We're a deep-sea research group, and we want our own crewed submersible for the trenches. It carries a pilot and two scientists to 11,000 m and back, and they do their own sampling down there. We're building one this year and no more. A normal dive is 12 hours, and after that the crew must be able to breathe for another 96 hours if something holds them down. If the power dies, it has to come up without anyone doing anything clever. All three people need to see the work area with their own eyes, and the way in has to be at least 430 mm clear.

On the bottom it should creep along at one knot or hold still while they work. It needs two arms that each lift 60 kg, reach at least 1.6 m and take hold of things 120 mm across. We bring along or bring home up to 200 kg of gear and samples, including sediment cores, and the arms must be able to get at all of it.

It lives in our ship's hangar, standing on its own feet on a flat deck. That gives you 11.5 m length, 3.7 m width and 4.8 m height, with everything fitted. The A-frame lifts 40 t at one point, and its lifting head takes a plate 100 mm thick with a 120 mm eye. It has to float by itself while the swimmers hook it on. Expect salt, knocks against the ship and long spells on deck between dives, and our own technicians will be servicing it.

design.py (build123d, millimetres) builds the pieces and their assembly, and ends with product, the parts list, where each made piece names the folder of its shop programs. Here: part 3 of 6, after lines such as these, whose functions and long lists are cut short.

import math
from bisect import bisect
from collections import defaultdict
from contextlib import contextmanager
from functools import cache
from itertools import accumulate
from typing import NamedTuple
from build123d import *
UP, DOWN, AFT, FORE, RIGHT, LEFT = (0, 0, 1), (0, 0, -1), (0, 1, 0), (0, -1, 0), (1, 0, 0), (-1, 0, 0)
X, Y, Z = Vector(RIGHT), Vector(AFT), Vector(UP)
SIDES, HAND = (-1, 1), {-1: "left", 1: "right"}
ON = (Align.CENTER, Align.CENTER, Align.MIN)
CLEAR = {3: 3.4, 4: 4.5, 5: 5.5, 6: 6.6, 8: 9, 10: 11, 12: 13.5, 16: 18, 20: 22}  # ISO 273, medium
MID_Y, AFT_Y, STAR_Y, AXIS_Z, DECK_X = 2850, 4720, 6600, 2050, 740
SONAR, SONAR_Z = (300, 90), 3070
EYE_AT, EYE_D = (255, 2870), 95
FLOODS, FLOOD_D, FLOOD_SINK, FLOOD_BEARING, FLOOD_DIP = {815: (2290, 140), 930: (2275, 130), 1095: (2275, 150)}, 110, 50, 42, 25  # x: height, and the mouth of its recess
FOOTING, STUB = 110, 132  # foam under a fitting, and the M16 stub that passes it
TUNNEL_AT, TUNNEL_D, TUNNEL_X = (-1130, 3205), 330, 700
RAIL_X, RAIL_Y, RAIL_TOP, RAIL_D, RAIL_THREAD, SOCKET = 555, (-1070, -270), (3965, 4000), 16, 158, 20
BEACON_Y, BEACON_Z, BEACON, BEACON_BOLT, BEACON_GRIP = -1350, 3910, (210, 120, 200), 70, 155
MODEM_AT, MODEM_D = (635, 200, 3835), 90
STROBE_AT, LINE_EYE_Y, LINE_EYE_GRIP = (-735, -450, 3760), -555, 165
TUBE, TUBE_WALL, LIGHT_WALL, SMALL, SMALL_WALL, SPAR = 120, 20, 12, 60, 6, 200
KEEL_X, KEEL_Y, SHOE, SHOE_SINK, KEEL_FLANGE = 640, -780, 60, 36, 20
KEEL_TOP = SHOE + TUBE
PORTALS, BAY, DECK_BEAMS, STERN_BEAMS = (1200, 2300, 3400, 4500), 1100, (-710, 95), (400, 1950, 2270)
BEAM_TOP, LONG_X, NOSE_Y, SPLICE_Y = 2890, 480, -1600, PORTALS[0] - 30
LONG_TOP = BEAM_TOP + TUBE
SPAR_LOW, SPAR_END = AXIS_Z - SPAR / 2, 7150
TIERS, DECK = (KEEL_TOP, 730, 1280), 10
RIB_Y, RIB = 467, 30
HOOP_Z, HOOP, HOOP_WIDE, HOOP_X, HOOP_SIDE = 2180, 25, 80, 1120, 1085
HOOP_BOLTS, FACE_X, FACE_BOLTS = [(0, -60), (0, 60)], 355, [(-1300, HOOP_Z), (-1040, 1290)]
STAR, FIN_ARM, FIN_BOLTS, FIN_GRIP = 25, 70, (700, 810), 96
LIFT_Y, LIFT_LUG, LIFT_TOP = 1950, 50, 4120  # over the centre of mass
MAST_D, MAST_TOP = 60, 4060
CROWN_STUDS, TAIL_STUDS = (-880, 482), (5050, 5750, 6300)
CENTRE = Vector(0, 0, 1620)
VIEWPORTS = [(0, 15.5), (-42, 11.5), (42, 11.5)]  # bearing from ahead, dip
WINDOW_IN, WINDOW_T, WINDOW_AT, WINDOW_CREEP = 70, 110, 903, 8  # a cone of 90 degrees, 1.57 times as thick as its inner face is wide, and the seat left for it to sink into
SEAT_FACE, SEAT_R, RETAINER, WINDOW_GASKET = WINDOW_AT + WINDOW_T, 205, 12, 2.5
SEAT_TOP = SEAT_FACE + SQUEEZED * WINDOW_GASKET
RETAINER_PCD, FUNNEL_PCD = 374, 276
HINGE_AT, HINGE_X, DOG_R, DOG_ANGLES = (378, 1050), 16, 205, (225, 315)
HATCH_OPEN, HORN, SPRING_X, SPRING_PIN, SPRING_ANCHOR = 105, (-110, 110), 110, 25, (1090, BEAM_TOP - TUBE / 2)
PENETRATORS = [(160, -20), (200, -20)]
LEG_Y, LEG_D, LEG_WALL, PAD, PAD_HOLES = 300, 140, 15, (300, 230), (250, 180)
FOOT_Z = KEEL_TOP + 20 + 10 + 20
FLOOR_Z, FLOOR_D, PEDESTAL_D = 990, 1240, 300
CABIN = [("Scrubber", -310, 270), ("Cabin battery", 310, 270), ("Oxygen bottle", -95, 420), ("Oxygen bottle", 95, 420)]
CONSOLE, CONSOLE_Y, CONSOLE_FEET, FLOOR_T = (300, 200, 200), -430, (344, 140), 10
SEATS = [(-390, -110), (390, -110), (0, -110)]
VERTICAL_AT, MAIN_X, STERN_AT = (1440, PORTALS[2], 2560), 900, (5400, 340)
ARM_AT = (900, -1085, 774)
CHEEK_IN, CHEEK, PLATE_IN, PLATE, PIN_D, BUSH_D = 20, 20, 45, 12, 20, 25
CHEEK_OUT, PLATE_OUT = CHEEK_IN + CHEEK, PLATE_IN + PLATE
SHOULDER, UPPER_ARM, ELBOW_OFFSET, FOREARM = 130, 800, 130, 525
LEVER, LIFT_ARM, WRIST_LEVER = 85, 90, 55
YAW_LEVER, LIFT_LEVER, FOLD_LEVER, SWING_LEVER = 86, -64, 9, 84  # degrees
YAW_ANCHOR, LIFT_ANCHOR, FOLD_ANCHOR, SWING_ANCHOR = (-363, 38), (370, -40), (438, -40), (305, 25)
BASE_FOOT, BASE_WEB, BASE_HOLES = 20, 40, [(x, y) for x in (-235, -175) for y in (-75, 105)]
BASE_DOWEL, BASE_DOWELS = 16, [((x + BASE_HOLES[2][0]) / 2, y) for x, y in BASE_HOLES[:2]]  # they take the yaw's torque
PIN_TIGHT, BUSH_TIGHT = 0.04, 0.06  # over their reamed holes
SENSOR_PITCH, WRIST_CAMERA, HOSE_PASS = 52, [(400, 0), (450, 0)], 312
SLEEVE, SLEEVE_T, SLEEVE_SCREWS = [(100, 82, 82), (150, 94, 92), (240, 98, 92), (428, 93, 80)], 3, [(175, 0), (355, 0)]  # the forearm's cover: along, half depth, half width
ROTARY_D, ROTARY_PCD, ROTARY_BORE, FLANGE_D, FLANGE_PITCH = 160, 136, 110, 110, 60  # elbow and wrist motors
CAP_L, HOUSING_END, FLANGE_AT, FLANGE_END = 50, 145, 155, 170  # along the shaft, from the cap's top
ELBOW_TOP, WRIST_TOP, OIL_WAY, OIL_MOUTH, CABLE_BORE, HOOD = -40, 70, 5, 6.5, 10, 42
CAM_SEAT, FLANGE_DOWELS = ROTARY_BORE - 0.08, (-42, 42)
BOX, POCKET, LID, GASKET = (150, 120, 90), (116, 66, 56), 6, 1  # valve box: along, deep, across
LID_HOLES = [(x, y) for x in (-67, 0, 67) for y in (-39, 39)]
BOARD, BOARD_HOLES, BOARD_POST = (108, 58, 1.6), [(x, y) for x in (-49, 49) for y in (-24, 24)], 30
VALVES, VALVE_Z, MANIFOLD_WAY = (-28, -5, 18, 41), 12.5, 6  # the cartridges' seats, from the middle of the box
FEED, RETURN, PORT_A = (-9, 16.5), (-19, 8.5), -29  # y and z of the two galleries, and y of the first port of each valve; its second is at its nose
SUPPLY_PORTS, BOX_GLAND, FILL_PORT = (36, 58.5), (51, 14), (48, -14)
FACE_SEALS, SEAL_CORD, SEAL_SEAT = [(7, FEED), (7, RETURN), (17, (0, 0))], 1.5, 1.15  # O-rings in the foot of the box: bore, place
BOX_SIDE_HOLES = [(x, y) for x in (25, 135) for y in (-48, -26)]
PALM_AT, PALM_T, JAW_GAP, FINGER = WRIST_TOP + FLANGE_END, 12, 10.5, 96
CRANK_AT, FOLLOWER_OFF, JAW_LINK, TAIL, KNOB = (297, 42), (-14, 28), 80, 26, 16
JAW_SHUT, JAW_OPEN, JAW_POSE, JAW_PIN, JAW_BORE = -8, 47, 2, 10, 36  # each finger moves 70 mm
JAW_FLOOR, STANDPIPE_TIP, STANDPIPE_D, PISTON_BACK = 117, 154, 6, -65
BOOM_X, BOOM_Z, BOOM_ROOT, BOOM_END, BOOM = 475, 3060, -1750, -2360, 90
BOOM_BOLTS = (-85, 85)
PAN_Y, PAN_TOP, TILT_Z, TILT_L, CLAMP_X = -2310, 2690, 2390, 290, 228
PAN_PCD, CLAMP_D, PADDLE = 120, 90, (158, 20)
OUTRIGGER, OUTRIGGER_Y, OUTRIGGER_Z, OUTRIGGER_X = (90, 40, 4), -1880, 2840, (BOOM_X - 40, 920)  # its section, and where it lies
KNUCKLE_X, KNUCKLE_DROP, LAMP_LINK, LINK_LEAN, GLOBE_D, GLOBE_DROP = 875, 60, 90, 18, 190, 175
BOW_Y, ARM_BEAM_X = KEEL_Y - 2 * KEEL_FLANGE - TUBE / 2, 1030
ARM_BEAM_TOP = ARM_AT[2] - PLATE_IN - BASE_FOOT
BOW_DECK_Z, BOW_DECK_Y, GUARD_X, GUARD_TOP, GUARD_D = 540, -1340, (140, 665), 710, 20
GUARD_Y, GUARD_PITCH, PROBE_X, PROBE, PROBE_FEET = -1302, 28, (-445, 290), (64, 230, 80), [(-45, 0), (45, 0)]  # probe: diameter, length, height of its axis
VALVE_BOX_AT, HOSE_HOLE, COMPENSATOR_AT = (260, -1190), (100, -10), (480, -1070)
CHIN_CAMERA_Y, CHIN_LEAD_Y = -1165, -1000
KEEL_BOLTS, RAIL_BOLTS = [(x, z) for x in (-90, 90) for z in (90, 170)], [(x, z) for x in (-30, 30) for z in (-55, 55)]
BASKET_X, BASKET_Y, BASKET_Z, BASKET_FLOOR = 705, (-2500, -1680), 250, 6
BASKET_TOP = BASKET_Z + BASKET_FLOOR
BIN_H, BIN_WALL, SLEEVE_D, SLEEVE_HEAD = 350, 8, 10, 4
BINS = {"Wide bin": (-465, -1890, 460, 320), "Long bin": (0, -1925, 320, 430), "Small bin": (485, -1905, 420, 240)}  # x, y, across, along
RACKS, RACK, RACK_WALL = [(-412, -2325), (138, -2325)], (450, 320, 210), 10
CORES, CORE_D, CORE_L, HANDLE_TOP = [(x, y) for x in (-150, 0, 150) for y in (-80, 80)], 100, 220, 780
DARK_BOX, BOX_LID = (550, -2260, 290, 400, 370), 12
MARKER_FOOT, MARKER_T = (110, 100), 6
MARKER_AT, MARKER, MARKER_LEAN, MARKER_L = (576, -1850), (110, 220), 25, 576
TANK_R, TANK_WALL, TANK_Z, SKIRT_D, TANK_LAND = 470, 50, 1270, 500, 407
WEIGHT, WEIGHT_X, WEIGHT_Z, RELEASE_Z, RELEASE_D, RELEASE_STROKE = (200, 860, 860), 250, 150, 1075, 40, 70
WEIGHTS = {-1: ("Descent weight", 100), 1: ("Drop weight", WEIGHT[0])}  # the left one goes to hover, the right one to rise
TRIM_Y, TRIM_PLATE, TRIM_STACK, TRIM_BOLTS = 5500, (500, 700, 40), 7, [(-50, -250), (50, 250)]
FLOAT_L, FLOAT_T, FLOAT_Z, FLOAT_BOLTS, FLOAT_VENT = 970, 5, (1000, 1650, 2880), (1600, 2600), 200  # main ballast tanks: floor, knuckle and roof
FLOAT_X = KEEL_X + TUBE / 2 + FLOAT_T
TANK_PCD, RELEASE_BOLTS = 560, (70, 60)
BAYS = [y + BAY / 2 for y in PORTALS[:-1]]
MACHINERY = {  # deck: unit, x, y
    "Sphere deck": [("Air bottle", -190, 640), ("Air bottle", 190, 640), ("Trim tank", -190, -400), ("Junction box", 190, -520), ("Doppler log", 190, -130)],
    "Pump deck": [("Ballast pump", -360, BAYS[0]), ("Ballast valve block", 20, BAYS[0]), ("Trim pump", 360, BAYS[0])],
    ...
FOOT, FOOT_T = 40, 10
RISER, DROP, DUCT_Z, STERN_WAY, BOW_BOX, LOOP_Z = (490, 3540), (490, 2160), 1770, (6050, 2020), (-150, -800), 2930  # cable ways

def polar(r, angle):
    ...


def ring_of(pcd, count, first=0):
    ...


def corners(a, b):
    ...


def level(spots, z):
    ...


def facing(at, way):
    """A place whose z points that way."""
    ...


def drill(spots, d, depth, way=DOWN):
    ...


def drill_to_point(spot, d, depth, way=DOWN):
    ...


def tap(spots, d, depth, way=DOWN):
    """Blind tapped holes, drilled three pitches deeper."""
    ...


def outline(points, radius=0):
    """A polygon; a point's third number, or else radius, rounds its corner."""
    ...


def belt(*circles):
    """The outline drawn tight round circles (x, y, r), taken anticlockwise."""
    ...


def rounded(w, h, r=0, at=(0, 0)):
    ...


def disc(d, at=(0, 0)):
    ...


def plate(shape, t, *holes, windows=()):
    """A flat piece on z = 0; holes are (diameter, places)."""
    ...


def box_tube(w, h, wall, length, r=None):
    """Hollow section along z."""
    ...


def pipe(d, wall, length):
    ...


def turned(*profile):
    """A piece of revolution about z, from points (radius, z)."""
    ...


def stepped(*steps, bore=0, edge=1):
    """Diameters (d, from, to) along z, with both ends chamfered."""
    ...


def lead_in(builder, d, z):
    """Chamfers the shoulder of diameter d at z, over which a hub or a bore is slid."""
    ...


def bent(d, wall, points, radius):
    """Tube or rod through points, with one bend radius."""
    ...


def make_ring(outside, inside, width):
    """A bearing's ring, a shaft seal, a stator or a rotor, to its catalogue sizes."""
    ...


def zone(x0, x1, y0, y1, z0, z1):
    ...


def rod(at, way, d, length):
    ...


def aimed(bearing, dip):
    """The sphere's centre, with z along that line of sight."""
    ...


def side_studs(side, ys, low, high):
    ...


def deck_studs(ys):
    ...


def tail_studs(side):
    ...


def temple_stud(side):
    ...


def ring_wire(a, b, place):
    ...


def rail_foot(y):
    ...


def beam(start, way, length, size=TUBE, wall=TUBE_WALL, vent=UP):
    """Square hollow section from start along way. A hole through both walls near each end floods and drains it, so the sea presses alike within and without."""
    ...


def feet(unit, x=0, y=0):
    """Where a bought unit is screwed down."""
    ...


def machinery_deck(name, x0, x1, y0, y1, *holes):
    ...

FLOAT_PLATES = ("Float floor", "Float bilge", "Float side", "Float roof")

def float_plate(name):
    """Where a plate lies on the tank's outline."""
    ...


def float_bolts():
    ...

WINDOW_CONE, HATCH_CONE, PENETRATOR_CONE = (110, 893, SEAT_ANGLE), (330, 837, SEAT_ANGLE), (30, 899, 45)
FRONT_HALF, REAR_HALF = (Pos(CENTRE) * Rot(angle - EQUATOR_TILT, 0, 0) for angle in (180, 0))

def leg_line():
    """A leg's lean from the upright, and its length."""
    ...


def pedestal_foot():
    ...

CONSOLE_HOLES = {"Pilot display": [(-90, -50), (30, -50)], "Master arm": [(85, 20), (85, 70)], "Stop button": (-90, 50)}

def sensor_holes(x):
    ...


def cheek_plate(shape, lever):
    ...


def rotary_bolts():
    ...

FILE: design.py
def box_ports():
    """Each port's place and the way out of it: feed, return, then the two of each valve."""
    long, deep, across = BOX
    seats = [long / 2 + x for x in VALVES]
    return [(Vector(SUPPLY_PORTS[0], FEED[0], across / 2), Z), (Vector(SUPPLY_PORTS[1], RETURN[0], -across / 2), -Z),
            *[port for x in seats for port in ((Vector(x, PORT_A, across / 2), Z), (Vector(x, -deep / 2, VALVE_Z), -Y))]]


def make_valve_box():
    """Along x from its foot; the pocket opens to +y. In the manifold behind it, feed and return pass the necks of four cartridges."""
    long, deep, across = BOX
    floor = deep / 2 - POCKET[2]
    with BuildPart() as box:
        Box(long, deep, across, align=(Align.MIN, Align.CENTER, Align.CENTER))
        extrude(Plane.XZ.offset(-floor) * rounded(*POCKET[:2], 10, (long / 2, 0)), POCKET[2], dir=AFT, mode=Mode.SUBTRACT)
        tap([(long / 2 + x, deep / 2, z) for x, z in LID_HOLES], 5, 11, FORE)
        tap([(long / 2 + x, floor, z) for x, z in BOARD_HOLES], 3, 7, FORE)
        tap([(0, y, z) for y, z in corners(FLANGE_PITCH, FLANGE_PITCH)], 8, 12, RIGHT)
        drill([(0, y, 0) for y in FLANGE_DOWELS], 8.1, 11, RIGHT)
        for side in SIDES:
            tap([(x, y, side * across / 2) for x, y in BOX_SIDE_HOLES], 8, 15, (0, 0, -side))
        drill([(long / 2 + x, floor, VALVE_Z) for x in VALVES], 8.5, floor + deep / 2, FORE)
        tap([(long / 2 + x, floor, VALVE_Z) for x in VALVES], 10, 11, FORE)
        for (at, out), z in zip(box_ports(), (FEED[1], RETURN[1], *[VALVE_Z] * 2 * len(VALVES))):
            tap([at], 10, 12.5, -out)
            if out.Z:
                drill([at], MANIFOLD_WAY, abs(at.Z - z), -out)
        for gallery in (FEED, RETURN):
            drill_to_point((0, *gallery), OIL_MOUTH, 82, RIGHT)
            drill_to_point((0, *gallery), MANIFOLD_WAY, long / 2 + VALVES[-1] + 6, RIGHT)
        for bore, at in FACE_SEALS:
            drill([(0, *at)], bore + 2 * SEAL_CORD, SEAL_SEAT, RIGHT)
        drill_to_point((0, 0, 0), CABLE_BORE + 1, 34, RIGHT)
        drill_to_point((28, floor, 0), 14, floor, FORE)
        for at, d in ((BOX_GLAND, 12), (FILL_PORT, 10)):
            drill([(long, *at)], d, (long - POCKET[0]) / 2, LEFT)
    return box.part


def make_box_gasket():
    return plate(rounded(BOX[0], BOX[2], 4), GASKET, (CLEAR[5], LID_HOLES), windows=[rounded(*POCKET[:2], 10)])


def make_box_lid():
    return plate(rounded(BOX[0], BOX[2], 4), LID, (CLEAR[5], LID_HOLES))


def make_forearm_lid():
    """Its middle hole takes the compensator."""
    return plate(rounded(BOX[0], BOX[2], 4), LID, (CLEAR[5], LID_HOLES), (10, [(0, 0)]))


def make_lid_compensator():
    """A sprung diaphragm keeps the oil of the forearm's box, and through the hollow shaft that of the elbow's hood, 0.3 bar above the sea."""
    return stepped((10, -LID, 0), (62, 0, 16), (44, 16, 21))


def make_valve_board():
    return plate(rounded(*BOARD[:2], 6), BOARD[2], (3.2, BOARD_HOLES))


def make_board_post():
    with BuildPart() as post:
        with BuildSketch():
            RegularPolygon(2.75, 6, major_radius=False)
        extrude(amount=BOARD_POST)
        add(rod((0, 0, 0), DOWN, 3, 6))
        drill([(0, 0, BOARD_POST)], 3, 8)
    return post.part


def cartridge(head):
    """Its thread, and a nose with a neck for feed, return and the first port."""
    floor = BOX[1] / 2 - POCKET[2]
    edges = [-43, *[y - floor + way * 3 for y in (PORT_A, RETURN[0], FEED[0]) for way in SIDES]]
    return stepped(*[(4.5 if k % 2 else 8.4, a, b) for k, (a, b) in enumerate(zip(edges, edges[1:]))], (10, edges[-1], 0), (20, 0, head), edge=0.5)


def make_servo_valve():
    return cartridge(24)


def make_valve_blank():
    return cartridge(6)


def make_port_plug():
    with BuildPart() as plug:
        add(stepped((10, -10, 0), edge=0.6))
        with BuildSketch():
            RegularPolygon(2.5, 6, major_radius=False)
        extrude(amount=-3.9, mode=Mode.SUBTRACT)
    return plug.part


def make_gland(d):
    flats, nut, high, bore = {12: (15, 16.7, 22, 6.6), 16: (19, 21.2, 25, 10.3)}[d]
    with BuildPart() as gland:
        add(turned((0, -8), (d / 2, -8), (d / 2, 5.5), (nut / 2, 5.5), (nut / 2, high - 5), (d / 2, high), (0, high)))
        with BuildSketch():
            RegularPolygon(flats / 2, 6, major_radius=False)
        extrude(amount=3.5)
        drill([(0, 0, high)], bore, high + 8)
    return gland.part


def make_forearm_plate():
    start = ELBOW_TOP + FLANGE_END
    shape = belt((start + 14, 50, 10), (start + 14, -50, 10), (340, -40, 20), (FOREARM, 0, 42), (340, 40, 20))
    return plate(shape, PLATE, (BUSH_D, [(FOREARM, 0)]), (PIN_D, [SWING_ANCHOR]), (CLEAR[8], [(start + x, y) for x, y in BOX_SIDE_HOLES]),
                 (5, [*sensor_holes(FOREARM), *SLEEVE_SCREWS]), (8, WRIST_CAMERA), windows=[rounded(90, 26, 12, (start + 75, 26)), rounded(88, 20, 9, (start + 81, PORT_A)), disc(34, (HOSE_PASS, PORT_A))])


def sleeve(wall):
    return Solid.make_loft([ring_wire(deep - wall, wide - wall, Plane.YZ.offset(x).location) for x, deep, wide in SLEEVE])


def make_forearm_cover():
    """One of two halves that shut in the valves, the wrist's cylinder and their hoses; it is open to the sea at both ends."""
    with BuildPart() as cover:
        add(sleeve(0))
        add(sleeve(SLEEVE_T) - [rod((x, y, PLATE_OUT), UP, 17, 60) for x, y in SLEEVE_SCREWS], mode=Mode.SUBTRACT)
        split(bisect_by=Plane.XY.offset(0.5))
        drill(level(SLEEVE_SCREWS, PLATE_OUT), CLEAR[5], 8, UP)
        drill(level(SLEEVE_SCREWS, PLATE_OUT + 8), 11, 60, UP)
    return cover.part


def make_wrist_cheek():
    x, y = lever = polar(WRIST_LEVER, SWING_LEVER)
    foot = WRIST_TOP - CHEEK
    return cheek_plate(outline([(foot, -36), (foot, 52), (x + 10, y + 22, 16), (x - 24, y + 22, 16), (-32, -32, 30)]), lever)


def make_wrist_plate():
    return plate(disc(ROTARY_D), CHEEK, (CLEAR[8], rotary_bolts()), (24, [(0, 0)]))


def make_rod_seal():
    """For a rod of 16 in a groove of 24; its lips are drawn free."""
    return make_ring(24.4, 15.1, 6)


def make_palm_disc():
    """The jaw cylinder's gland, with an O-ring round it and the rod's seal within, and the foot of the palm."""
    d = JAW_BORE - 0.05
    with BuildPart() as palm:
        add(stepped((d, -8, -5.6), (d - 4, -5.6, -2), (d, -2, 0), (FLANGE_D, 0, PALM_T), bore=16, edge=0.6))
        drill([(0, 0, -8)], 24, 8, UP)
        drill(level(corners(FLANGE_PITCH, FLANGE_PITCH), PALM_T), CLEAR[8], PALM_T)
    return palm.part


def follower_at():
    return CRANK_AT[0] + FOLLOWER_OFF[0], CRANK_AT[1] + FOLLOWER_OFF[1]


def make_palm_plate():
    foot, (x, y) = PALM_AT + PALM_T, follower_at()
    half = [(foot, 48), (x - 10, y + 14, 10), (x + 12, y + 14, 10), (CRANK_AT[0] + 15, CRANK_AT[1], 10)]
    pins = [(a, side * b) for a, b in (CRANK_AT, follower_at()) for side in SIDES]
    return plate(outline([*half, *[(p[0], -p[1], *p[2:]) for p in half[::-1]]]), PLATE, (JAW_PIN, pins))


def make_jaw_piston():
    """The shoulder that seats on the crosshead is on z = 0. Oil from the standpipe leaves by the cross hole, on the rod's side."""
    d = JAW_BORE - 0.08
    with BuildPart() as piston:
        add(stepped((d, PISTON_BACK, -60), (d - 4, -60, -56.4), (d, -56.4, -51), (15.94, -51, 0), (9.4, 0, 3), (12, 3, 14), edge=0.8))
        lead_in(piston, 15.94, 0)
        drill_to_point((0, 0, PISTON_BACK), 8, 36, UP)
        drill([(8, 0, -49)], 3, 16, LEFT)
    return piston.part


def make_jaw_crosshead():
    half = [(-28, 24), (-KNOB / 2 - 0.05, 24), (-KNOB / 2 - 0.05, 7, 3.5), (KNOB / 2 + 0.05, 7, 3.5), (KNOB / 2 + 0.05, 24), (17, 24)]
    with BuildPart() as crosshead:
        extrude(outline([*half, *[(p[0], -p[1], *p[2:]) for p in half[::-1]]]), 10, both=True)
        tap([(-28, 0, 0)], 12, 17, RIGHT)
    return crosshead.part


def knob_at(angle=0):
    """The crank's knob points straight at the axis when the jaw is half open."""
    return polar(TAIL, angle - 90 - (JAW_SHUT + JAW_OPEN) / 2)


def make_jaw_crank():
    with BuildSketch() as shape:
        add(belt((0, 0, 11), (JAW_LINK, 0, 11)))
        add(belt((0, 0, 6), (*knob_at(), 3.5)))
        add(disc(KNOB, knob_at()))
        fillet(shape.vertices().sort_by_distance((*(Vector(knob_at()) * 0.55),))[:4], 2.6)
    return plate(shape.sketch, 20, (JAW_PIN + 0.1, [(0, 0), (JAW_LINK, 0)]))


def make_jaw_link():
    return plate(belt((0, 0, 11), (JAW_LINK, 0, 11)), 20, (JAW_PIN + 0.1, [(0, 0), (JAW_LINK, 0)]))


def pad_face():
    """The pads meet when the jaw is shut."""
    return -round(CRANK_AT[1] + polar(JAW_LINK, JAW_SHUT)[1] - 0.1, 1)


def make_finger_plate():
    edge = pad_face() + PLATE
    return plate(outline([(-32, 34, 10), (-14, edge, 8), (95, edge), (95, edge + 8), (-8, 48, 10)]), PLATE, (JAW_PIN, [(0, 0), FOLLOWER_OFF]))


def make_jaw_pin():
    return stepped((JAW_PIN + PIN_TIGHT, 0, 2 * (JAW_GAP + PLATE)), edge=0.6)


def make_finger_pin():
    return stepped((JAW_PIN + PIN_TIGHT, 0, FINGER), edge=0.6)


def make_finger_pad():
    return plate(rounded(78, FINGER, 3), PLATE)


def make_link_pin():
    return stepped((PIN_D + PIN_TIGHT, -PLATE_OUT, PLATE_OUT))


def make_lever_pin():
    return stepped((PIN_D + PIN_TIGHT, -CHEEK_OUT, CHEEK_OUT))


def make_hinge_bush():
    flange = PLATE_IN - CHEEK_OUT - 0.2
    return stepped((36, -flange, 0), (BUSH_D + BUSH_TIGHT, 0, PLATE), bore=PIN_D + 0.16, edge=0.5)


def make_joint_sensor():
    with BuildPart() as sensor:
        add(plate(belt((-SENSOR_PITCH / 2, 0, 7), (0, 0, 23), (SENSOR_PITCH / 2, 0, 7), (0, 0, 23)), 4, (CLEAR[5], sensor_holes(0))))
        add(stepped((40, 0, 20), edge=2))
        drill([(0, 0, 0)], 27, 1, UP)
    return sensor.part


RAMS = {  # barrel, rod, length when closed, stroke, trunnion, eye; its two ends stop each joint short of its lever's dead centres
    "Arm": (64, 25, 291, 150, 50, 44), "Lift": (64, 25, 290, 160, 50, 44), "Wrist": (44, 18, 181, 85, 36, 36)}
RAM_PORTS = (48, 72)


def make_barrel(kind):
    """From its trunnion along x."""
    d, rod_d, closed, _, trunnion, _ = RAMS[kind]
    front = closed - 0.55 * d - 3
    with BuildPart() as barrel:
        Cylinder(trunnion / 2, 2 * PLATE_IN - 1)
        add(stepped((d, 15, front), edge=3).moved(facing((0, 0, 0), RIGHT)))
        for x in RAM_PORTS:
            add(rod((x, 0, 0), AFT, 20, d / 2 + 8))
        drill([(front, 0, 0)], rod_d + 0.1, front - 36, LEFT)
        drill([(0, 0, PLATE_IN)], PIN_D + 0.1, 2 * PLATE_IN)
    return barrel.part


def make_rod(kind):
    """From its eye back along x."""
    _, rod_d, closed, _, _, eye = RAMS[kind]
    with BuildPart() as piece:
        Cylinder(eye / 2, 2 * CHEEK_IN - 1)
        add(rod((-12, 0, 0), LEFT, rod_d, closed - 50))
        drill([(0, 0, CHEEK_IN)], PIN_D + 0.1, 2 * CHEEK_IN)
    return piece.part


def make_wrist_camera():
    """Stands off the left forearm's plate, and looks along it."""
    with BuildPart() as camera:
        add(plate(rounded(100, 40, 8, (436, 0)), 8, (CLEAR[8], WRIST_CAMERA)))
        add(zone(470, 486, -15, 15, 0, 40).fuse(zone(470, 560, -15, 15, 28, 85)))
        add(stepped((70, 480, 560), (96, 560, 720), edge=6).moved(facing((0, 0, 112), RIGHT)))
    return camera.part


# ---------------------------------------------------------------- lamps, cameras and fittings

def make_boom():
    with BuildPart() as boom:
        add(beam((0, BOOM_ROOT - 12, 0), FORE, BOOM_ROOT - 12 - BOOM_END, BOOM, SMALL_WALL))
        drill([(0, PAN_Y, -BOOM / 2)], 50, SMALL_WALL, UP)
    return boom.part


def make_boom_foot():
    return plate(rounded(260, 130, 12), 12, (CLEAR[16], [(x, 0) for x in BOOM_BOLTS]), (70, [(0, 0)]))


def make_boom_gusset():
    return plate(outline([(0, 0), (80, 0), (80, 15), (15, 300), (0, 300)]), 12)


def make_boom_cap():
    return plate(rounded(BOOM - 6, BOOM - 6, 6), 12, (12, [(0, 0)]))


def make_pan_post():
    with BuildPart() as post:
        add(pipe(BOOM - 10, 6, BOOM_Z - BOOM / 2 - PAN_TOP - 12))
        drill([(-BOOM / 2, 0, LOOP_Z - 8 - PAN_TOP - 12)], 40, BOOM, RIGHT)
    return post.part


def make_pan_flange():
    return plate(disc(PAN_PCD + 24), 12, (CLEAR[8], ring_of(PAN_PCD, 4, 45)), (60, [(0, 0)]))


def make_pan_case():
    with BuildPart() as case:
        add(stepped((112, -160, -22), (PAN_PCD + 20, -22, 0), edge=2))
        tap(level(ring_of(PAN_PCD, 4, 45), 0), 8, 15)
        drill([(0, 0, -160)], 50.1, 60, UP)
    return case.part


def make_tilt_case():
    """The pan's output: a T, with the tilt axis along x."""
    neck = PAN_TOP - 160 - TILT_Z
    with BuildPart() as case:
        add(stepped((100, -TILT_L / 2, TILT_L / 2), edge=6).moved(facing((0, 0, 0), RIGHT)))
        add(stepped((76, 20, neck - 0.1), (50, neck - 0.1, neck + 59.9)))
        drill([(-TILT_L / 2, 0, 0)], 40.1, TILT_L, RIGHT)
    return case.part


def make_tilt_shaft():
    """Along x, with a paddle at each end; what it carries looks along z."""
    x, y = PADDLE
    with BuildPart() as shaft:
        add(rod((-TILT_L / 2 - 1, 0, 0), RIGHT, 40, TILT_L + 2))
        for side in SIDES:
            add(zone(side * x - 12.9, side * x + 12.9, -y - 12, y + 12, -20, 20))
            tap([(side * x, end * y, 20) for end in SIDES], 8, 16)
    return shaft.part


def make_camera_clamp():
    """A slit ring; a screw across the slit draws it shut."""
    x, y = PADDLE
    with BuildSketch() as shape:
        add(belt((CLAMP_X, 0, CLAMP_D / 2 + 12), (x, y, 11), (x, -y, 11)))
        add(rounded(36, 34, 3, (CLAMP_X + CLAMP_D / 2 + 18, 0)))
        add(disc(CLAMP_D, (CLAMP_X, 0)), mode=Mode.SUBTRACT)
        add(rounded(70, 6, 0, (CLAMP_X + CLAMP_D / 2 + 20, 0)), mode=Mode.SUBTRACT)
    with BuildPart() as clamp:
        add(plate(shape.sketch, 12, (CLEAR[8], [(x, y), (x, -y)])))
        drill([(CLAMP_X + CLAMP_D / 2 + 25, 17, 6)], CLEAR[6], 14, FORE)
        drill([(CLAMP_X + CLAMP_D / 2 + 25, -17, 6)], 6, 14, AFT)
    return clamp.part


def make_camera():
    with BuildPart() as camera:
        add(turned((0, -190), (16, -190), (16, -150), (40, -150), (CLAMP_D / 2, -140), (CLAMP_D / 2, 50), (62, 65), (62, 170), (54, 170), (54, 150), (0, 158)))
    return camera.part


def make_spot_lamp():
    return turned((0, -190), (14, -190), (14, -150), (30, -150), (30, -30), (CLAMP_D / 2, -20), (CLAMP_D / 2, 30), (32, 45), (32, 120), (70, 205), (70, 215), (62, 215), (0, 200))


def make_dome_lamp():
    return turned((0, -12), (6, -12), (6, 0), (42, 0), (46, 30), (76, 60), (76, 100), (66, 104), (52, 122), (28, 134), (0, 138))


def make_outrigger():
    """A flat shelf, open at both ends."""
    return box_tube(*OUTRIGGER, OUTRIGGER_X[1] - OUTRIGGER_X[0])


def make_outrigger_post():
    return small_beam(BOOM_Z - BOOM / 2 - OUTRIGGER_Z - OUTRIGGER[1] / 2, RIGHT)


def make_lamp_hanger():
    return plate(outline([(-40, KNUCKLE_DROP), (-28, -28, 25), (28, -28, 25), (40, KNUCKLE_DROP)]), PLATE, (CLEAR[12], [(0, 0)]))


def make_lamp_link():
    """A screw through each end clamps it where it is set."""
    return plate(belt((0, 0, 26), (0, -LAMP_LINK, 26)), PLATE, (12, [(0, 0), (0, -LAMP_LINK)]))


def make_globe_lamp():
    """Hangs from its tang, along -y."""
    with BuildPart() as lamp:
        add(plate(belt((0, 0, 22), (0, -30, 22)), PLATE, (CLEAR[12], [(0, 0)])))
        add(turned((0, 32), (26, 32), (34, 44), (34, 70), (62, 96), (62, GLOBE_DROP - 75), (0, GLOBE_DROP - 75)).moved(facing((0, 0, PLATE / 2), FORE)))
    return lamp.part


def make_lamp_globe():
    with BuildPart() as globe:
        Sphere(GLOBE_D / 2)
        split(bisect_by=Plane.XY.offset(-75))
    return globe.part


def make_flood_lamp():
    return stepped((16, -STUB, 0), (FLOOD_D, 0, 30), edge=2)


def make_sonar():
    with BuildPart() as sonar:
        Box(SONAR[0], SONAR[1], 62, align=ON)
        with Locations((0, 0, 62)):
            Box(SONAR[0] - 10, 12, 6, align=ON)
        add(stepped((16, -STUB, 2)))
    return sonar.part


def make_bow_camera():
    return turned((0, -STUB), (8, -STUB), (8, 0), (EYE_D / 2, 0), (EYE_D / 2, 72), (34, 72), (24, 86), (0, 92))


def make_beacon_plate():
    return plate(rounded(BEACON[0], BEACON[1], 6), 12, (12, [(0, 0)]), (16, [(side * BEACON_BOLT, 0) for side in SIDES]))


def make_beacon_side():
    high = BEACON[2] - 24
    return plate(rounded(BEACON[1] - 20, high), 12, windows=[rounded(56, high - 60, 25)])


def make_transponder():
    return stepped((12, -12, 0), (110, 0, 50), (60, 50, 105), (126, 105, 155), edge=2)


def make_modem():
    return stepped((16, -STUB, 0), (MODEM_D, 0, 100), (16, 100, 132))


MODEM_CONE = [(0, 0), (113, 0), (115, 2), (115, 10), (8, 125), (0, 125)]


def make_modem_cone():
    with BuildPart() as cone:
        add(turned(*MODEM_CONE))
        tap([(0, 0, 0)], 16, 36, UP)
    return cone.part


def make_strobe():
    return stepped((16, -STUB, 0), (40, 0, 60), (30, 60, 110), edge=2)


def make_antenna():
    return stepped((12, -12, 0), (70, 0, 90), (14, 90, 215), edge=2)


def rail_line():
    return [(0, RAIL_Y[0], rail_foot(RAIL_Y[0]) - STUB), (0, RAIL_Y[0], RAIL_TOP[0]), (0, RAIL_Y[1], RAIL_TOP[1]), (0, RAIL_Y[1], rail_foot(RAIL_Y[1]) - STUB)]


def make_hand_rail():
    return bent(RAIL_D, 0, rail_line(), 2.5 * RAIL_D)


def make_line_eye():
    with BuildPart() as eye:
        add(stepped((16, -LINE_EYE_GRIP - 35, 0), (35, 0, 12)))
        with Locations(Pos(0, 0, 36) * Rot(90, 0, 0) * Rot(0, 0, 90)):
            Torus(24.5, 7)
    return eye.part


# ---------------------------------------------------------------- bow frame and basket

def arm_base(side):
    return Pos(side * ARM_AT[0], *ARM_AT[1:]) * Rot(0, 0, -90)


def make_bow_post():
    with BuildPart() as post:
        add(beam((0, 0, SHOE), UP, ARM_BEAM_TOP - TUBE - SHOE, vent=RIGHT))
        drill([(x, -TUBE / 2, BASKET_Z - SMALL / 2 + z) for x, z in RAIL_BOLTS], 12, TUBE_WALL, AFT)
    return post.part

def make_arm_beam():
    with BuildPart() as piece:
        add(beam((-ARM_BEAM_X, 0, 0), RIGHT, 2 * ARM_BEAM_X))
        for d, holes in ((12, BASE_HOLES), (BASE_DOWEL, BASE_DOWELS)):
            places = [(arm_base(side) * Pos(hole)).position for side in SIDES for hole in holes]
            drill([(at.X, at.Y - BOW_Y, TUBE / 2) for at in places], d, TUBE_WALL)
    return piece.part


def small_beam(length, vent):
    return beam((0, 0, 0), UP, length, SMALL, SMALL_WALL, vent)


def make_deck_bearer():
    return small_beam(BOW_Y - TUBE / 2 - BOW_DECK_Y - SMALL, AFT)


def make_front_bar():
    return small_beam(2 * BASKET_X, RIGHT)


def box_place(side):
    """A main valve box stands on its end, with its lid ahead."""
    return Location(Plane(origin=(side * VALVE_BOX_AT[0], VALVE_BOX_AT[1], BOW_DECK_Z + DECK), x_dir=UP, z_dir=RIGHT))


def make_bow_deck():
    bolts = [(side * VALVE_BOX_AT[0] + x, VALVE_BOX_AT[1] + y) for side in SIDES for x, y in corners(FLANGE_PITCH, FLANGE_PITCH)]
    leads = [(side * VALVE_BOX_AT[0], VALVE_BOX_AT[1]) for side in SIDES]
    hoses = [(x + way * HOSE_HOLE[0], y + HOSE_HOLE[1]) for x, y in leads for way in SIDES]
    return machinery_deck("Bow deck", 8 - BASKET_X, BASKET_X - 8, BOW_DECK_Y + 8, BOW_Y - TUBE / 2 - 10, (CLEAR[8], bolts), (16, leads), (40, [*hoses, (0, CHIN_LEAD_Y)]),
                          (10, [(x + dx, GUARD_Y) for x in PROBE_X for dx, _ in PROBE_FEET]))


GUARD = [(GUARD_X[0], 0, 0), (GUARD_X[0], 0, GUARD_TOP - BOW_DECK_Z - DECK), (GUARD_X[1] - SMALL / 2, 0, GUARD_TOP - BOW_DECK_Z - DECK)]


def make_guard():
    return bent(GUARD_D, 0, GUARD, 2 * GUARD_D)


def make_guard_post():
    return small_beam(GUARD_TOP + 30 - BOW_DECK_Z - DECK, AFT)


def make_water_probe():
    """Lies across in its saddle."""
    d, length, high = PROBE
    with BuildPart() as probe:
        add(plate(rounded(120, 40, 8), FOOT_T + 4, (CLEAR[10], PROBE_FEET)))
        Box(40, 40, high, align=ON)
        steps = (30, -length / 2, 25 - length / 2), (d, 25 - length / 2, -20), (d + 12, -20, 20), (d, 20, length / 2 - 25), (30, length / 2 - 25, length / 2)
        add(stepped(*steps, edge=3).moved(facing((0, 0, high), RIGHT)))
    return probe.part


def make_basket_rail():
    return small_beam(BOW_Y - TUBE / 2 - 12 - BASKET_Y[0] - SMALL, AFT)


def make_basket_bar():
    return small_beam(2 * KEEL_X - SMALL, RIGHT)


def make_rail_flange():
    return plate(rounded(TUBE - 10, 150, 8), 12, (CLEAR[12], RAIL_BOLTS))


def hold_downs(x, y):
    return [(x + side * 50, y) for side in SIDES]


def make_floor_sleeve():
    """Takes a screw's load past a plastic floor."""
    return stepped((SLEEVE_D - 0.4, 0, 10), (22, 10, 10 + SLEEVE_HEAD), bore=CLEAR[6], edge=0.5)


def make_basket_floor():
    screws = [spot for x, y, *_ in (*BINS.values(), *RACKS, DARK_BOX) for spot in hold_downs(x, y)]
    drains = [(x, y) for x in range(-540, 541, 120) for y in (-2400, -2200, -2100, -2000, -1800)]
    y0, y1 = BASKET_Y
    return plate(rounded(2 * BASKET_X - 16, y1 - y0 - 16, 10, (0, (y0 + y1) / 2)), BASKET_FLOOR, (6, screws), (50, drains))


def bin_floor(across, along):
    return plate(rounded(across, along, 24), 10, (SLEEVE_D, hold_downs(0, 0)), (16, [(0, side * 60) for side in SIDES]))


def make_bin_wall(name):
    return box_tube(*BINS[name][2:], BIN_WALL, BIN_H - 20, 24)


def make_bin_floor(name):
    return bin_floor(*BINS[name][2:])


def make_bin_rim(name):
    across, along = BINS[name][2:]
    return plate(rounded(across + 20, along + 20, 34), 10, windows=[rounded(across - 2 * BIN_WALL, along - 2 * BIN_WALL, 24 - BIN_WALL)])


def make_rack_floor():
    return plate(rounded(*RACK[:2]), RACK_WALL, (SLEEVE_D, hold_downs(0, 0)), (20, CORES))


def make_rack_top():
    return plate(rounded(*RACK[:2]), RACK_WALL, (CORE_D + 1, CORES), (24, hold_downs(0, 0)))


def rack_wall(width):
    return plate(rounded(width, RACK[2] - 2 * RACK_WALL), RACK_WALL, windows=[rounded(width - 90, 14, 6, (0, z)) for z in (-50, 0, 50)])


def make_rack_front():
    return rack_wall(RACK[0])


def make_rack_side():
    return rack_wall(RACK[1] - 2 * RACK_WALL)


def make_core_tube():
    return pipe(CORE_D, 5, CORE_L)


def make_core_cap():
    with BuildPart() as cap:
        add(turned((0, -20), (CORE_D / 2 - 6, -20), (CORE_D / 2 - 5.05, -18), (CORE_D / 2 - 5.05, 0), (CORE_D / 2 + 5, 0), (CORE_D / 2 + 5, 22), (CORE_D / 2 - 10, 30), (0, 30)))
        drill([(0, 0, 30)], 12, 50)
        drill([(side * 26, 0, 30) for side in SIDES], 8, 50)
    return cap.part


def make_core_flap():
    """Lets the water out of the cap as the tube is pushed in, and shuts to hold the core."""
    return plate(disc(72), 2, (12, [(0, 0)]))


def stem_length():
    return HANDLE_TOP - 20 - (BASKET_TOP + RACK_WALL + CORE_L - 10)


def make_core_stem():
    return plate(disc(12), stem_length())


def make_core_grip():
    return box_tube(20, 20, 2, 110)


def make_sample_box():
    _, _, across, along, high = DARK_BOX
    with BuildPart() as box:
        add(box_tube(across, along, 20, high - 10 - BOX_LID, 24))
        drill([(side * 50, -along / 2, 260) for side in SIDES], CLEAR[10], 20, AFT)
        drill([(side * 90, -along / 2, 70) for side in SIDES], 8, 20, AFT)
    return box.part


def make_sample_box_floor():
    return bin_floor(*DARK_BOX[2:4])


def make_sample_box_lid():
    """Of steel, so that it stays on in the dive; the jaw takes it by its brim."""
    across, along = DARK_BOX[2:4]
    return plate(rounded(across, along + 20, 24, (0, -10)), BOX_LID, (30, [(0, 0)]))


def make_lid_spigot():
    across, along = (size - 44 for size in DARK_BOX[2:4])
    return plate(rounded(across, along, 10), BOX_LID, windows=[rounded(across - 40, along - 40, 10)])


BOX_HANDLE = [(-50, 0, -32), (-50, 0, 36), (50, 0, 36), (50, 0, -32)]


def make_box_handle():
    return bent(10, 0, BOX_HANDLE, 15)


def make_box_cleat():
    return plate(rounded(230, 30, 6), 12, (CLEAR[8], [(side * 90, 0) for side in SIDES]))


def make_marker():
    wide, long = MARKER
    lean = math.radians(MARKER_LEAN)
    half = [(12, MARKER_L - long), (wide / 2, MARKER_L - long + 20, 8), (wide / 2, MARKER_L, 8)]
    foot = [(side * 12, -side * 12 * math.tan(lean)) for side in SIDES]
    return plate(outline([*foot, *half, *[(-p[0], *p[1:]) for p in half[::-1]]]), MARKER_T)


def make_marker_foot():
    return plate(disc(MARKER_FOOT[0]), MARKER_FOOT[1])


# ---------------------------------------------------------------- the build, step by step
# Each copy is entered once, at its step: where it lies, the moves that take it out again, and what it is joined to.

PLACES, BODIES, FRAMES, ORDER = defaultdict(list), defaultdict(list, hull=[]), {}, []
JOINS, JOINTS, LOOPS, STOPS, SPRINGS, DRIVES, TOOLS, CABLES = ([] for _ in range(8))
BENCH, STEPS = [(Location(), "hull")], [ORDER]
FLIP, STAND, ACROSS, ALONG = Rot(180, 0, 0), Rot(90, 0, 0), Plane.YZ.location, Rot(0, 90, 0)


def xyz(v):
    return [round(c, 9) for c in Vector(v)]


def here(*at):
    return (BENCH[-1][0] * Pos(*at)).position if at else BENCH[-1][0].position


def toward(way):
    return here(way) - here()


@contextmanager
def working(frame=Location(), body=None):
    """Places and moves are given in that frame, and copies belong to that body."""
    BENCH.append((BENCH[-1][0] * frame, body or BENCH[-1][1]))
    yield
    BENCH.pop()


def lay(piece, place=Location(), body=None, **joins):
    PLACES[piece].append(BENCH[-1][0] * place)
    name = f"{piece}-{len(PLACES[piece])}"
    BODIES[body or BENCH[-1][1]].append(name)
    for kind, others in joins.items():
        JOINS.extend([name, other, kind] for other in ([others] if isinstance(others, str) else others))
    return name


def bring(names, *moves):
    ways = [toward(move) for move in moves]
    way_in = {"path": [xyz(way) for way in ways]} if len(ways) > 1 else {"from": xyz(ways[0].normalized()), "travel": round(ways[0].length)} if ways else {}
    STEPS[-1].append({"put": names, **way_in})
    return names


def put(piece, place=Location(), *moves, **more):
    return bring([lay(piece, place, **more)], *moves)[0]


def several(piece, places, *moves, **more):
    return bring([lay(piece, place, **more) for place in places], *moves)


def screws(d, length, spots, z=0, frame=Location(), out=()):
    """Socket cap screws, with their heads on that level of the frame; out: the moves on from above their holes."""
    with working(frame):
        return several(f"Screw M{d}x{length}", [Pos(x, y, z) for x, y in spots], (length + 2 * d) * Z, *out)


@contextmanager
def aside(name, *moves):
    """Built on the bench, then brought in as one."""
    STEPS.append([])
    yield
    name = f"{name} {sum(step.get('group', '').startswith(name) for step in ORDER) + 1}"
    ORDER.append({"group": name, "steps": STEPS.pop()})
    bring([f"@{name}"], *moves)


def joint(name, kind, parent, child, limits=None, axis=Z, at=(0, 0, 0), **more):
    JOINTS.append({"name": name, "type": kind, "on": parent, "moves": child, "at": xyz(here(at)), "axis": xyz(toward(axis)), **({"range": list(limits)} if limits else {}), **more})


def drive(name, fixed, moving, rated, peak, speed, **more):
    DRIVES.append({"joint": name, "by": [fixed, moving], "rated": rated, "peak": peak, "speed": speed, **more})


def bearing(size, place, way, inner_body, outer_body, shaft=(), seat=()):
    return bring([lay(f"Bearing {size} inner ring", place, inner_body, press=shaft), lay(f"Bearing {size} outer ring", place, outer_body, press=seat)], way)


def on_side(side):
    """A right-hand place, or that place turned to the left."""
    return Rot(0, 0, 90 - 90 * side)


def fit_units(deck, top, moves, screw_moves=lambda x, y: ()):
    for unit, x, y in sorted(deck, key=lambda unit: abs(unit[1])):
        put(unit, Pos(x, y, top), *moves(x, y))
        screws(10, 20, feet(unit, x, y), top + FOOT_T, out=sideways(x, y) if unit == "Battery module" else screw_moves(x, y))


def sideways(x, y):
    return [(math.copysign(1500, x) - x) * X]


def upward(x, y):
    return [900 * Z]


def build_frame():
    """TIG welded, tier by tier."""
    keels = bring([lay("Keel", Pos(side * KEEL_X, 0, KEEL_TOP - TUBE / 2)) for side in SIDES])
    beams, posts, decks = {}, {}, {}

    def cross(top, ys):
        for y in ys:
            beams[y, top] = put("Cross beam", Pos(0, y, top - TUBE / 2), (BEAM_TOP + 200 - top) * Z, weld=keels if top == KEEL_TOP else posts[y])

    def floor(name, top, *ys):
        decks[name] = put(name, Pos(0, 0, top), (BEAM_TOP + 50 - top) * Z, weld=[beams[y, top] for y in ys])

    cross(KEEL_TOP, (*DECK_BEAMS, *PORTALS))
    floor("Sphere deck", KEEL_TOP, *DECK_BEAMS, PORTALS[0])
    floor("Pump deck", KEEL_TOP, *PORTALS[:2])
    floor("Battery shelf", KEEL_TOP, *PORTALS[2:])
    floor("Stern deck", KEEL_TOP, PORTALS[3])
    for y in PORTALS:
        posts[y] = [put("Tank post" if y < BAYS[1] else "Post", Pos(side * KEEL_X, y, KEEL_TOP) * on_side(side), 200 * Z, weld=keel) for side, keel in zip(SIDES, keels)]
    cross(STERN_BEAMS[0], PORTALS[3:])
    cross(TIERS[1], PORTALS)
    floor("Tank shelf", TIERS[1], *PORTALS[:2])
    floor("Battery shelf", TIERS[1], *PORTALS[2:])
    cross(TIERS[2], PORTALS[1:])
    for bay, top in ((0, TIERS[1]), (1, TIERS[1]), (1, TIERS[2])):
        for k, side in enumerate(SIDES):
            put("Stringer", Pos(side * KEEL_X, BAYS[bay], top - TUBE / 2), side * 300 * X, weld=[posts[y][k] for y in PORTALS[bay:bay + 2]])
    for side in SIDES:
        with aside("release beam", 1900 * Z), working(Pos(side * WEIGHT_X, BAYS[1], 0)):
            hanger = put("Stringer", Pos(0, 0, TIERS[2] - TUBE / 2), weld=[beams[y, TIERS[2]] for y in PORTALS[1:3]])
            several("Release cheek", [Pos(x, 0, RELEASE_Z) * ACROSS for x in (-35, 15)], -100 * Z, weld=hanger)
    floor("Power shelf", TIERS[2], *PORTALS[1:3])
    floor("Battery shelf", TIERS[2], *PORTALS[2:])
    cross(STERN_BEAMS[1], PORTALS[3:])
    spar = put("Tail spar", Pos(0, 0, AXIS_Z), 300 * Y, weld=beams[PORTALS[3], STERN_BEAMS[1]])
    cross(STERN_BEAMS[2], PORTALS[3:])
    JOINS.append([beams[PORTALS[3], STERN_BEAMS[2]], spar, "weld"])
    cross(BEAM_TOP, PORTALS)
    tops, longerons, aft = [beams[y, BEAM_TOP] for y in PORTALS], {}, {}
    for side, keel, kind in zip(SIDES, keels, ("Bow longeron", "Thruster longeron")):
        rib = put("Rib", Pos(0, RIB_Y + RIB / 2, 0) * on_side(side) * STAND, side * 900 * X, weld=keel)
        aft[side] = put("Aft longeron", Pos(side * LONG_X, 0, BEAM_TOP + TUBE / 2), 200 * Z, weld=tops)
        longerons[side] = put(kind, Pos(side * LONG_X, 0, BEAM_TOP + TUBE / 2), 200 * Z, weld=[tops[0], rib, aft[side]])
        put("Keel flange", Pos(side * KEEL_X, KEEL_Y, 0) * STAND, -200 * Y, weld=keel)
        several("Sphere pad", [Pos(side * KEEL_X, end * LEG_Y, KEEL_TOP) for end in SIDES], side * 600 * X, weld=keel)
        put("Side pylon", Pos(side * VERTICAL_AT[0], *VERTICAL_AT[1:]) * on_side(side), side * 600 * X, weld=posts[VERTICAL_AT[1]][side > 0])
        for at, way, length in (*side_studs(side, PORTALS, 0, BEAM_TOP), temple_stud(side)):
            put(f"Stud {length}", facing(at, way), 600 * Vector(way), weld=posts[round(at.Y)][side > 0] if round(at.Y) in posts else longerons[side])
    for at, way, length in (*deck_studs((*CROWN_STUDS, *PORTALS)), *tail_studs(1), *tail_studs(-1)):
        put(f"Stud {length}", facing(at, way), 1200 * Vector(way), weld=(longerons if at.Y < SPLICE_Y else aft).get(at.X / LONG_X, spar))
    put("Nose plate", Pos(0, NOSE_Y, 0) * STAND, -100 * Y, weld=longerons.values())
    saddles = [put("Tunnel saddle", Pos(side * LONG_X - 6, *TUNNEL_AT) * ACROSS, 1200 * Z, weld=longerons[side]) for side in SIDES]
    put("Tunnel", Pos(0, *TUNNEL_AT), 1200 * Z, weld=saddles)
    lug = put("Lifting lug", Pos(0, LIFT_Y, LONG_TOP) * STAND, 1300 * Z, weld=aft.values())
    put("Lifting lug", Pos(0, LIFT_Y + LIFT_LUG, LONG_TOP) * STAND, 20 * Y, 1300 * Z, weld=[lug, *aft.values()])
    several("Spring lug", [Pos(side * (HINGE_X + 10) - 10, *SPRING_ANCHOR) * ACROSS for side in SIDES], -100 * Y, weld=tops[0])
    mast = put("Mast", Pos(0, PORTALS[0], BEAM_TOP), 1300 * Z, weld=tops[0])
    put("Mast cap", Pos(0, PORTALS[0], MAST_TOP), 100 * Z, weld=mast)
    put("Fin carrier", Pos(0, STAR_Y + STAR, AXIS_Z) * STAND, 700 * Y, weld=spar)
    put("Spar cap", facing((0, SPAR_END, AXIS_Z), AFT), 100 * Y, weld=spar)
    put("Stern pylon", stern_place(), 2700 * Y, weld=beams[PORTALS[3], STERN_BEAMS[0]])


def stern_place():
    return Location(Plane(origin=(TUBE / 2, *STERN_AT), x_dir=AFT, z_dir=RIGHT))


def fit_machinery():
    for deck, top, moves in (("Sphere deck", KEEL_TOP, upward), ("Pump deck", KEEL_TOP, sideways), ("Power shelf", TIERS[2], sideways), ("Stern deck", KEEL_TOP, sideways),
                             *[("Battery shelf", top, sideways) for top in TIERS]):
        fit_units(MACHINERY[deck], top + DECK, lambda x, y: [12 * Z, *moves(x, y)])
    for turn in (0, 180):
        with working(Pos(0, TRIM_Y, AXIS_Z) * Rot(0, turn, 0) * Pos(0, 0, SPAR / 2)):
            for k in range(TRIM_STACK):
                put("Trim plate", Pos(0, 0, k * TRIM_PLATE[2]), 20 * Z, 900 * X)
            screws(20, TRIM_STACK * TRIM_PLATE[2] + TUBE_WALL, TRIM_BOLTS, TRIM_STACK * TRIM_PLATE[2])
    with working(Pos(0, BAYS[0], TIERS[1] + DECK)):
        with aside("ballast tank", 1700 * X), working(Pos(0, 0, TANK_Z - TIERS[1] - DECK)):
            lower = put("Tank half", FLIP)
            put("Tank half", Location(), 100 * Z, weld=lower)  # electron beam
            with working(Pos(0, 0, TIERS[1] + DECK - TANK_Z)):
                skirt = put("Tank skirt", Pos(0, 0, DECK), -200 * Z, weld=lower)
                put("Tank flange", Location(), -100 * Z, weld=skirt)
            for end in (Location(), FLIP):
                with working(end):
                    put("Tank fitting", Pos(0, 0, TANK_R - 4), 120 * Z)
        for side in SIDES:
            screws(10, 20, [spot for spot in ring_of(TANK_PCD, 4, 45) if spot[0] * side > 0], DECK, out=[side * 1300 * X])
    for side in SIDES:
        name, (kind, thick) = f"{HAND[side]} release", WEIGHTS[side]
        with working(Pos(side * WEIGHT_X, BAYS[1], RELEASE_Z) * on_side(side) * ACROSS):
            with aside("drop weight", -1200 * Y), working(body=f"{HAND[side]} weight"):
                weight = put(kind, Pos(0, WEIGHT_Z - RELEASE_Z, -thick / 2))
                lug = put("Weight lug", Pos(0, 0, -12.5), 50 * Y, weld=weight)
            with working(Pos(0, 0, 35)):
                cylinder, pin = bring([lay("Release cylinder"), lay("Release pin", body=f"{name} pin")], 1200 * Z)  # oil holds the pin in, a spring draws it
                screws(10, 30, corners(*RELEASE_BOLTS), 14)
                joint(name, "slide", "hull", f"{name} pin", (0, RELEASE_STROKE))
                drive(name, cylinder, pin, 10000, 15000, 25)
            joint(f"{HAND[side]} drop", "slide", "hull", f"{HAND[side]} weight", (0, WEIGHT_Z - 10), -Y, after={name: RELEASE_STROKE}, comes_out=True, holds_by=[pin, lug])


def fit_main_ballast(side):
    """Two air bottles blow the tanks at the surface; the vent valves flood them for the dive."""
    with working(Pos(0, BAYS[0], 0) * on_side(side)):
        on_posts, end = Pos(FLOAT_X - FLOAT_T, 0, 0) * ACROSS, (FLOAT_L - FLOAT_T) / 2
        with aside("main ballast tank", 700 * X):
            back = put("Float back", on_posts)
            webs = [put("Float end" if y else "Float bulkhead", Pos(0, y + FLOAT_T / 2, 0) * STAND, 100 * X, weld=back) for y in (-end, 0, end)]
            for name in FLOAT_PLATES:
                with working(float_plate(name)[0]):
                    sheet = put(name, Location(), 100 * Z, weld=webs)
                    if name == "Float roof":
                        put("Vent valve", Pos(0, FLOAT_VENT, FLOAT_T), 100 * Z, weld=sheet)
        screws(16, 20, float_bolts(), FLOAT_T, on_posts)


def fit_bow_hoop():
    flanges = [Pos(side * (HOOP_X - HOOP_WIDE / 2), RIB_Y, HOOP_Z) * STAND for side in SIDES]
    with aside("bow hoop", -2200 * Y):
        halves = []
        for side, flange in zip(SIDES, flanges):
            halves.append(put("Bow hoop", Pos(0, 0, HOOP_Z) * Rot(0, 90 - 90 * side, 0), *[100 * X] * (side > 0), weld=halves[:]))
            put("Hoop flange", flange, 100 * Y, weld=halves[-1])
            put("Face stay", Pos(side * FACE_X, 0, 0) * ACROSS, -100 * Z, weld=halves[-1])
    for flange in flanges:
        screws(16, 40, HOOP_BOLTS, 12, flange)


def build_sphere():
    """Seats and equator are electron-beam welded; what can't pass the hatch goes in before."""
    with working(Pos(CENTRE)):
        centre = Pos(CENTRE).inverse()
        front = put("Front hemisphere", centre * FRONT_HALF)
        for port in VIEWPORTS:
            with working(centre * aimed(*port)):
                put("Window seat", Location(), 200 * Z, weld=front)
    for side in SIDES:
        for end in SIDES:
            with aside("sphere leg", -500 * Z + side * 230 * X + end * 108 * Y), working(Pos(side * KEEL_X, end * LEG_Y, FOOT_Z)):
                foot = put("Sphere foot", Pos(0, 0, -20))
                put("Sphere leg", Rot(0, 0, math.degrees(math.atan2(-end * LEG_Y, -side * KEEL_X))) * Rot(0, leg_line()[0], 0), 100 * Z, weld=[foot, front])
    pedestal = put("Floor pedestal", Pos(0, 0, pedestal_foot()), 400 * Z, 1500 * (Y + Z), weld=front)
    put("Cabin floor", Pos(0, 0, FLOOR_Z), 400 * Z, 1500 * (Y + Z), weld=pedestal)
    with aside("rear hemisphere", 900 * (Y + Z)):
        rear = put("Rear hemisphere", REAR_HALF, weld=front)
        seat = put("Hatch seat", Pos(CENTRE), 300 * Z, weld=rear)
        lugs = several("Hatch lug", [hinge_place(side * (HINGE_X + 31) - 10) for side in SIDES], 200 * Z, weld=seat)
        for place in PENETRATORS:
            with working(aimed(*place)):
                put("Penetrator plate", Location(), 250 * Z, weld=rear)
    for place in PENETRATORS:
        with working(aimed(*place)):
            put("Penetrator", Pos(0, 0, PENETRATOR_CONE[1] + 120), 100 * Z)
    fit_cabin()
    return lugs


def fit_windows():
    for port in VIEWPORTS:
        with working(aimed(*port)):
            put("Window", Pos(0, 0, WINDOW_AT), 200 * Z)
            put("Window gasket", Pos(0, 0, SEAT_FACE), 100 * Z)
            put("Window retainer", Pos(0, 0, SEAT_TOP), 100 * Z)
            screws(10, 25, ring_of(RETAINER_PCD, 6), SEAT_TOP + RETAINER)


def hinge_place(x):
    return Pos(x, HINGE_AT[0], CENTRE.Z + HINGE_AT[1]) * ACROSS


def through_hatch(x, y):
    return [Vector(-x, -y, 400), 1500 * Z]


def fit_cabin():
    top = FLOOR_Z + FLOOR_T
    fit_units(CABIN, top, lambda x, y: [Vector(0, -y, 400), -x * X, 1500 * Z], lambda x, y: [950 * Z, Vector(-x, -y), 950 * Z])
    with working(Pos(0, CONSOLE_Y, top)):
        with aside("console", *through_hatch(0, CONSOLE_Y)):
            put("Console")
            with working(Pos(0, 0, CONSOLE[2])):
                for unit, at in (("Pilot display", (-30, 0)), ("Master arm", (85, 45))):
                    put(unit, Pos(*at), 200 * Z)
                    screws(6, 12, [(x, -y) for x, y in CONSOLE_HOLES[unit]], 2, FLIP)
                put("Stop button", Pos(*CONSOLE_HOLES["Stop button"]), 200 * Z)
                put("Button nut", Pos(*CONSOLE_HOLES["Stop button"], -10), -220 * Z)
        screws(8, 12, corners(*CONSOLE_FEET), 2, out=through_hatch(0, CONSOLE_Y))
    for x, y in SEATS:
        put("Seat cushion", Pos(x, y, top), *through_hatch(x, y), rests="Cabin floor-1")
